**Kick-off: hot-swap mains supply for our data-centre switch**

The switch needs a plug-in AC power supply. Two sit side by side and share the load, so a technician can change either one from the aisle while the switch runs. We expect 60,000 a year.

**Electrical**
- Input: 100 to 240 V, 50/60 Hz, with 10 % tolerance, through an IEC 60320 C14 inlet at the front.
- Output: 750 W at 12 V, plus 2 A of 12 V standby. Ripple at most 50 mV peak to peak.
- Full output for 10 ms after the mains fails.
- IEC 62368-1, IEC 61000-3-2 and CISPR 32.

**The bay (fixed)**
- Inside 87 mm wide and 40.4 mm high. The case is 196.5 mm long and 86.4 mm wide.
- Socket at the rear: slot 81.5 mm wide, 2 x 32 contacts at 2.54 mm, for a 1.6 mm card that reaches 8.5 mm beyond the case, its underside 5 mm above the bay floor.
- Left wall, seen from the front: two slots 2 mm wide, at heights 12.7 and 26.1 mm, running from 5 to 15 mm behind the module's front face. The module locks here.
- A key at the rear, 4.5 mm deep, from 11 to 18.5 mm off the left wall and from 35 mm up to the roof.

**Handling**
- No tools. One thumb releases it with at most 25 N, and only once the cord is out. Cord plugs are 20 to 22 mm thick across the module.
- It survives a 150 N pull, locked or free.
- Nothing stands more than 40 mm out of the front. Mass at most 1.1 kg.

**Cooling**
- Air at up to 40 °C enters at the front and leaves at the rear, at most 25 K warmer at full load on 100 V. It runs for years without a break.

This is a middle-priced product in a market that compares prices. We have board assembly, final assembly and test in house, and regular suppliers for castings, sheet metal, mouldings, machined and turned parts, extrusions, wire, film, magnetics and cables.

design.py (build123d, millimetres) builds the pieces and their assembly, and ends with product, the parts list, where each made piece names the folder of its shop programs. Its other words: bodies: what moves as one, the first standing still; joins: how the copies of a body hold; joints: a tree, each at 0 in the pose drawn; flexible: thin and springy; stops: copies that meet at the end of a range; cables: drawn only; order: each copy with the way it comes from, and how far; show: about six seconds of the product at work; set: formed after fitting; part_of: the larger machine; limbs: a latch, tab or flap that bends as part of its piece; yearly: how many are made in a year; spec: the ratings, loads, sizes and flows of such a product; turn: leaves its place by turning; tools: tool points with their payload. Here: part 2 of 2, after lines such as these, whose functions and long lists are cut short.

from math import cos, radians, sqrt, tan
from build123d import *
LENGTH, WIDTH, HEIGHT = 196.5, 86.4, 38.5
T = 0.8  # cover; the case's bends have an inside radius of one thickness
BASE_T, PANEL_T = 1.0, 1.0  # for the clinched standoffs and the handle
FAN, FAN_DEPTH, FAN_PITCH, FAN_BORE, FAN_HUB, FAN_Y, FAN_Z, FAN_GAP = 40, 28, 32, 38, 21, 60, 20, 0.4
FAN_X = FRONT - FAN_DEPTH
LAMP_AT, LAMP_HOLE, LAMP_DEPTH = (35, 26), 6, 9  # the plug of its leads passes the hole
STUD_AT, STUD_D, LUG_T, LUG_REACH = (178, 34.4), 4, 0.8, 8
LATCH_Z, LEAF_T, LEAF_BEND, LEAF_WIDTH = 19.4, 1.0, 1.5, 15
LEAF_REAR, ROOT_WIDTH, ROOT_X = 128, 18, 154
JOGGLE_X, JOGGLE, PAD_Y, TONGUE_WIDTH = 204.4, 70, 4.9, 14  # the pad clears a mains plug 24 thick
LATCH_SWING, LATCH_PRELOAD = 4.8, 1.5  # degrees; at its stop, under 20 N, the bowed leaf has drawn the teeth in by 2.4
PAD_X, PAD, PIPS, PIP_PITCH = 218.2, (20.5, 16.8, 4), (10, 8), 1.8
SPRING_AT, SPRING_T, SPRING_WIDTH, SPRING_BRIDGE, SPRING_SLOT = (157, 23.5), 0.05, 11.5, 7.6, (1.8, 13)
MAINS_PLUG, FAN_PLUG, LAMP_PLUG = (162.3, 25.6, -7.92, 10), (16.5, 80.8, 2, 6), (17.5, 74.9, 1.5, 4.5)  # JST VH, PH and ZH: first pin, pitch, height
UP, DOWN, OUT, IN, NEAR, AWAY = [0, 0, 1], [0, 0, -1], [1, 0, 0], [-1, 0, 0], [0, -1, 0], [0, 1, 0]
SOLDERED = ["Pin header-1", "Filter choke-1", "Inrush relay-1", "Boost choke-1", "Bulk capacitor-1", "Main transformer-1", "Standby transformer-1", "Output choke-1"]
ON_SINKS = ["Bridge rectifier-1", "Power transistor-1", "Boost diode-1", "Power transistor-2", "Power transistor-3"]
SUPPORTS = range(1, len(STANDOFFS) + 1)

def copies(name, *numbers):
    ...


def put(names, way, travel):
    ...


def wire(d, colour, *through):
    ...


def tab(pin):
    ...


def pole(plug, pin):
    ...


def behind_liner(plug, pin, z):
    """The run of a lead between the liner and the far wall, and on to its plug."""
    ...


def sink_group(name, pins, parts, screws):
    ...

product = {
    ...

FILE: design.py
    "limbs": [{"name": "latch", "of": "Latch-1", "box": [[ROOT_X, -5, -ROOT_WIDTH], [PAD_X + PAD[0], 2 * PAD_Y, ROOT_WIDTH]],
               "at": [ROOT_X, T + LEAF_T / 2, 0], "axis": UP, "range": [0, LATCH_SWING], "with": ["Thumb pad-1"]}],
    "stops": [{"joint": "latch", "at": 0, "between": ["latch", "Cover-1"]}, {"joint": "latch", "at": LATCH_SWING, "between": ["latch", "Front panel-1"]}],

    # The housings of the three plugs, the lamp's header, and the tape that holds the leads on the far wall are not drawn
    "cables": [
        wire(2.2, "brown", (tab("live"), IN), ((159, 14, 30), UP), ((161, 21, 34.5), AWAY), (pole(MAINS_PLUG, 0), DOWN)),
        wire(2.2, "blue", (tab("neutral"), IN), ((155, 17, 22), UP), ((154.5, 21, 32), AWAY), (pole(MAINS_PLUG, 1), DOWN)),
        wire(2.2, "#9bc020", (tab("earth"), UP), ((167, 27, 27), AWAY), ((STUD_AT[0] - LUG_REACH, STUD_AT[1], BASE_T + LUG_T + 8), DOWN)),
        *[wire(0.9, colour, ((FAN_X + 4, FAN_Y + FAN / 2, 16 + k), AWAY), *behind_liner(FAN_PLUG, k, 16 + k)) for k, colour in enumerate(("black", "red", "yellow", "blue"))],
        *[wire(0.9, colour, ((LENGTH - LAMP_DEPTH, LAMP_AT[0] + 1.5, LAMP_AT[1] + k - 0.5), IN), ((170, 38.5, 14 + k), IN),
               ((FAN_X - 1, 43, 2 + k), AWAY), ((FAN_X - 1, 80, 2 + k), AWAY), *behind_liner(LAMP_PLUG, k, 13 + k)) for k, colour in enumerate(("black", "red"))],
    ],
    "order": [
        put("Base-1", UP, 50), put(copies("Standoff", *SUPPORTS) + ["Earth stud-1"], DOWN, 12), put("Liner-1", UP, 45),
        sink_group("Boost sink", (1, 2), ON_SINKS[:3], (1, 2, 3)), sink_group("Half-bridge sink", (3, 4), ON_SINKS[3:], (4, 5)),
        {"group": "card", "steps": [put("Control card-1", UP, 30), put("Pin header-1", AWAY, 10)]},
        {"group": "board", "steps": [put("Main board-1", UP, 30), put(SOLDERED[1:], UP, 35), put("@Boost sink", UP, 35), put("@Half-bridge sink", UP, 35), put("@card", UP, 35),
                                     put("Edge strip-1", DOWN, 5), put("Edge strip-2", UP, 5)]},
        put("@board", UP, 45), put(copies("Board screw", *SUPPORTS), UP, 40),
        {"group": "handle", "steps": [put("Handle rod-1", OUT, 40), put("Handle grip-1", OUT, 40)]},  # the grip is moulded in place
        {"group": "front", "steps": [
            put("Front panel-1", OUT, 40), put(["Fan guard-1", "Inlet-1", "Status lamp-1"], OUT, 40),
            put(["Fan frame-1", "Fan rotor-1"], IN, 40), put(copies("Fan screw", 1, 2), OUT, 40),
            put(copies("Handle washer", 1, 2), OUT, 10), put("@handle", OUT, 20), put(copies("Handle screw", 1, 2), IN, 40)]},
        put("@front", OUT, 45), put("Case screw-3", DOWN, 10), put("Case screw-4", AWAY, 10),
        # With the front in place and the top still open, the earth lug is bolted down and mains, fan and lamp are plugged in
        put("Toothed washer-1", UP, 45), put("Earth lug-1", UP, 45), put("Earth nut-1", UP, 45),
        {"group": "latch", "steps": [put("Latch-1", AWAY, 20), put("Thumb pad-1", OUT, 25)]},  # the pad is moulded in place
        {"group": "cover", "steps": [
            put("Cover-1", UP, 50), put("@latch", AWAY, 15), put(copies("Rivet", 1, 2), NEAR, 10),
            {"put": ["Earthing spring-1"], "from": UP, "travel": 10, "turn": {"at": [SPRING_AT[0] - SPRING_BRIDGE / 2, SPRING_AT[1], HEIGHT], "axis": AWAY, "angle": 25}},
            put("Roof liner-1", DOWN, 40)]},
        {"put": ["@cover"], "path": [[0, -2, 0], [0, 0, 50]]},
        put("Case screw-1", NEAR, 10), put("Case screw-2", UP, 10), put(copies("Case screw", 5, 6, 7), AWAY, 10),
    ],
    "show": [{"light": True, "seconds": 0.5}, {"move": {"fan": 1800}, "seconds": 3, "steady": True}, {"light": False, "seconds": 0.5},
             {"move": {"latch": LATCH_SWING}, "seconds": 1}, {"move": {"latch": 0}, "seconds": 1}],
    "spec": {
        # It takes 100 to 240 V; the inlet's tabs and all of the main board in front of the isolation gap are live too
        "volts": 230, "watts": 750, "live": dict.fromkeys(["Control card-1", "Boost choke-1", "Bulk capacitor-1", "Boost sink-1", "Half-bridge sink-1", *ON_SINKS], 400),
        "mates": [["Inlet-1", "C14"], ["Fan frame-1", "fan 40"], ["Front panel-1", "fan 40 seat"]],
        "swap": {"pull": OUT, "grip": "Handle grip-1", "release": "latch", "tools": False},
        "air": {"in": OUT, "watts": 85, "rise": 20},  # the loss at 100 V
        "loads": [{"on": "Handle rod-1", "newtons": 150, "way": OUT}],  # the fingers pull on the rod's bare inner side
    },
}
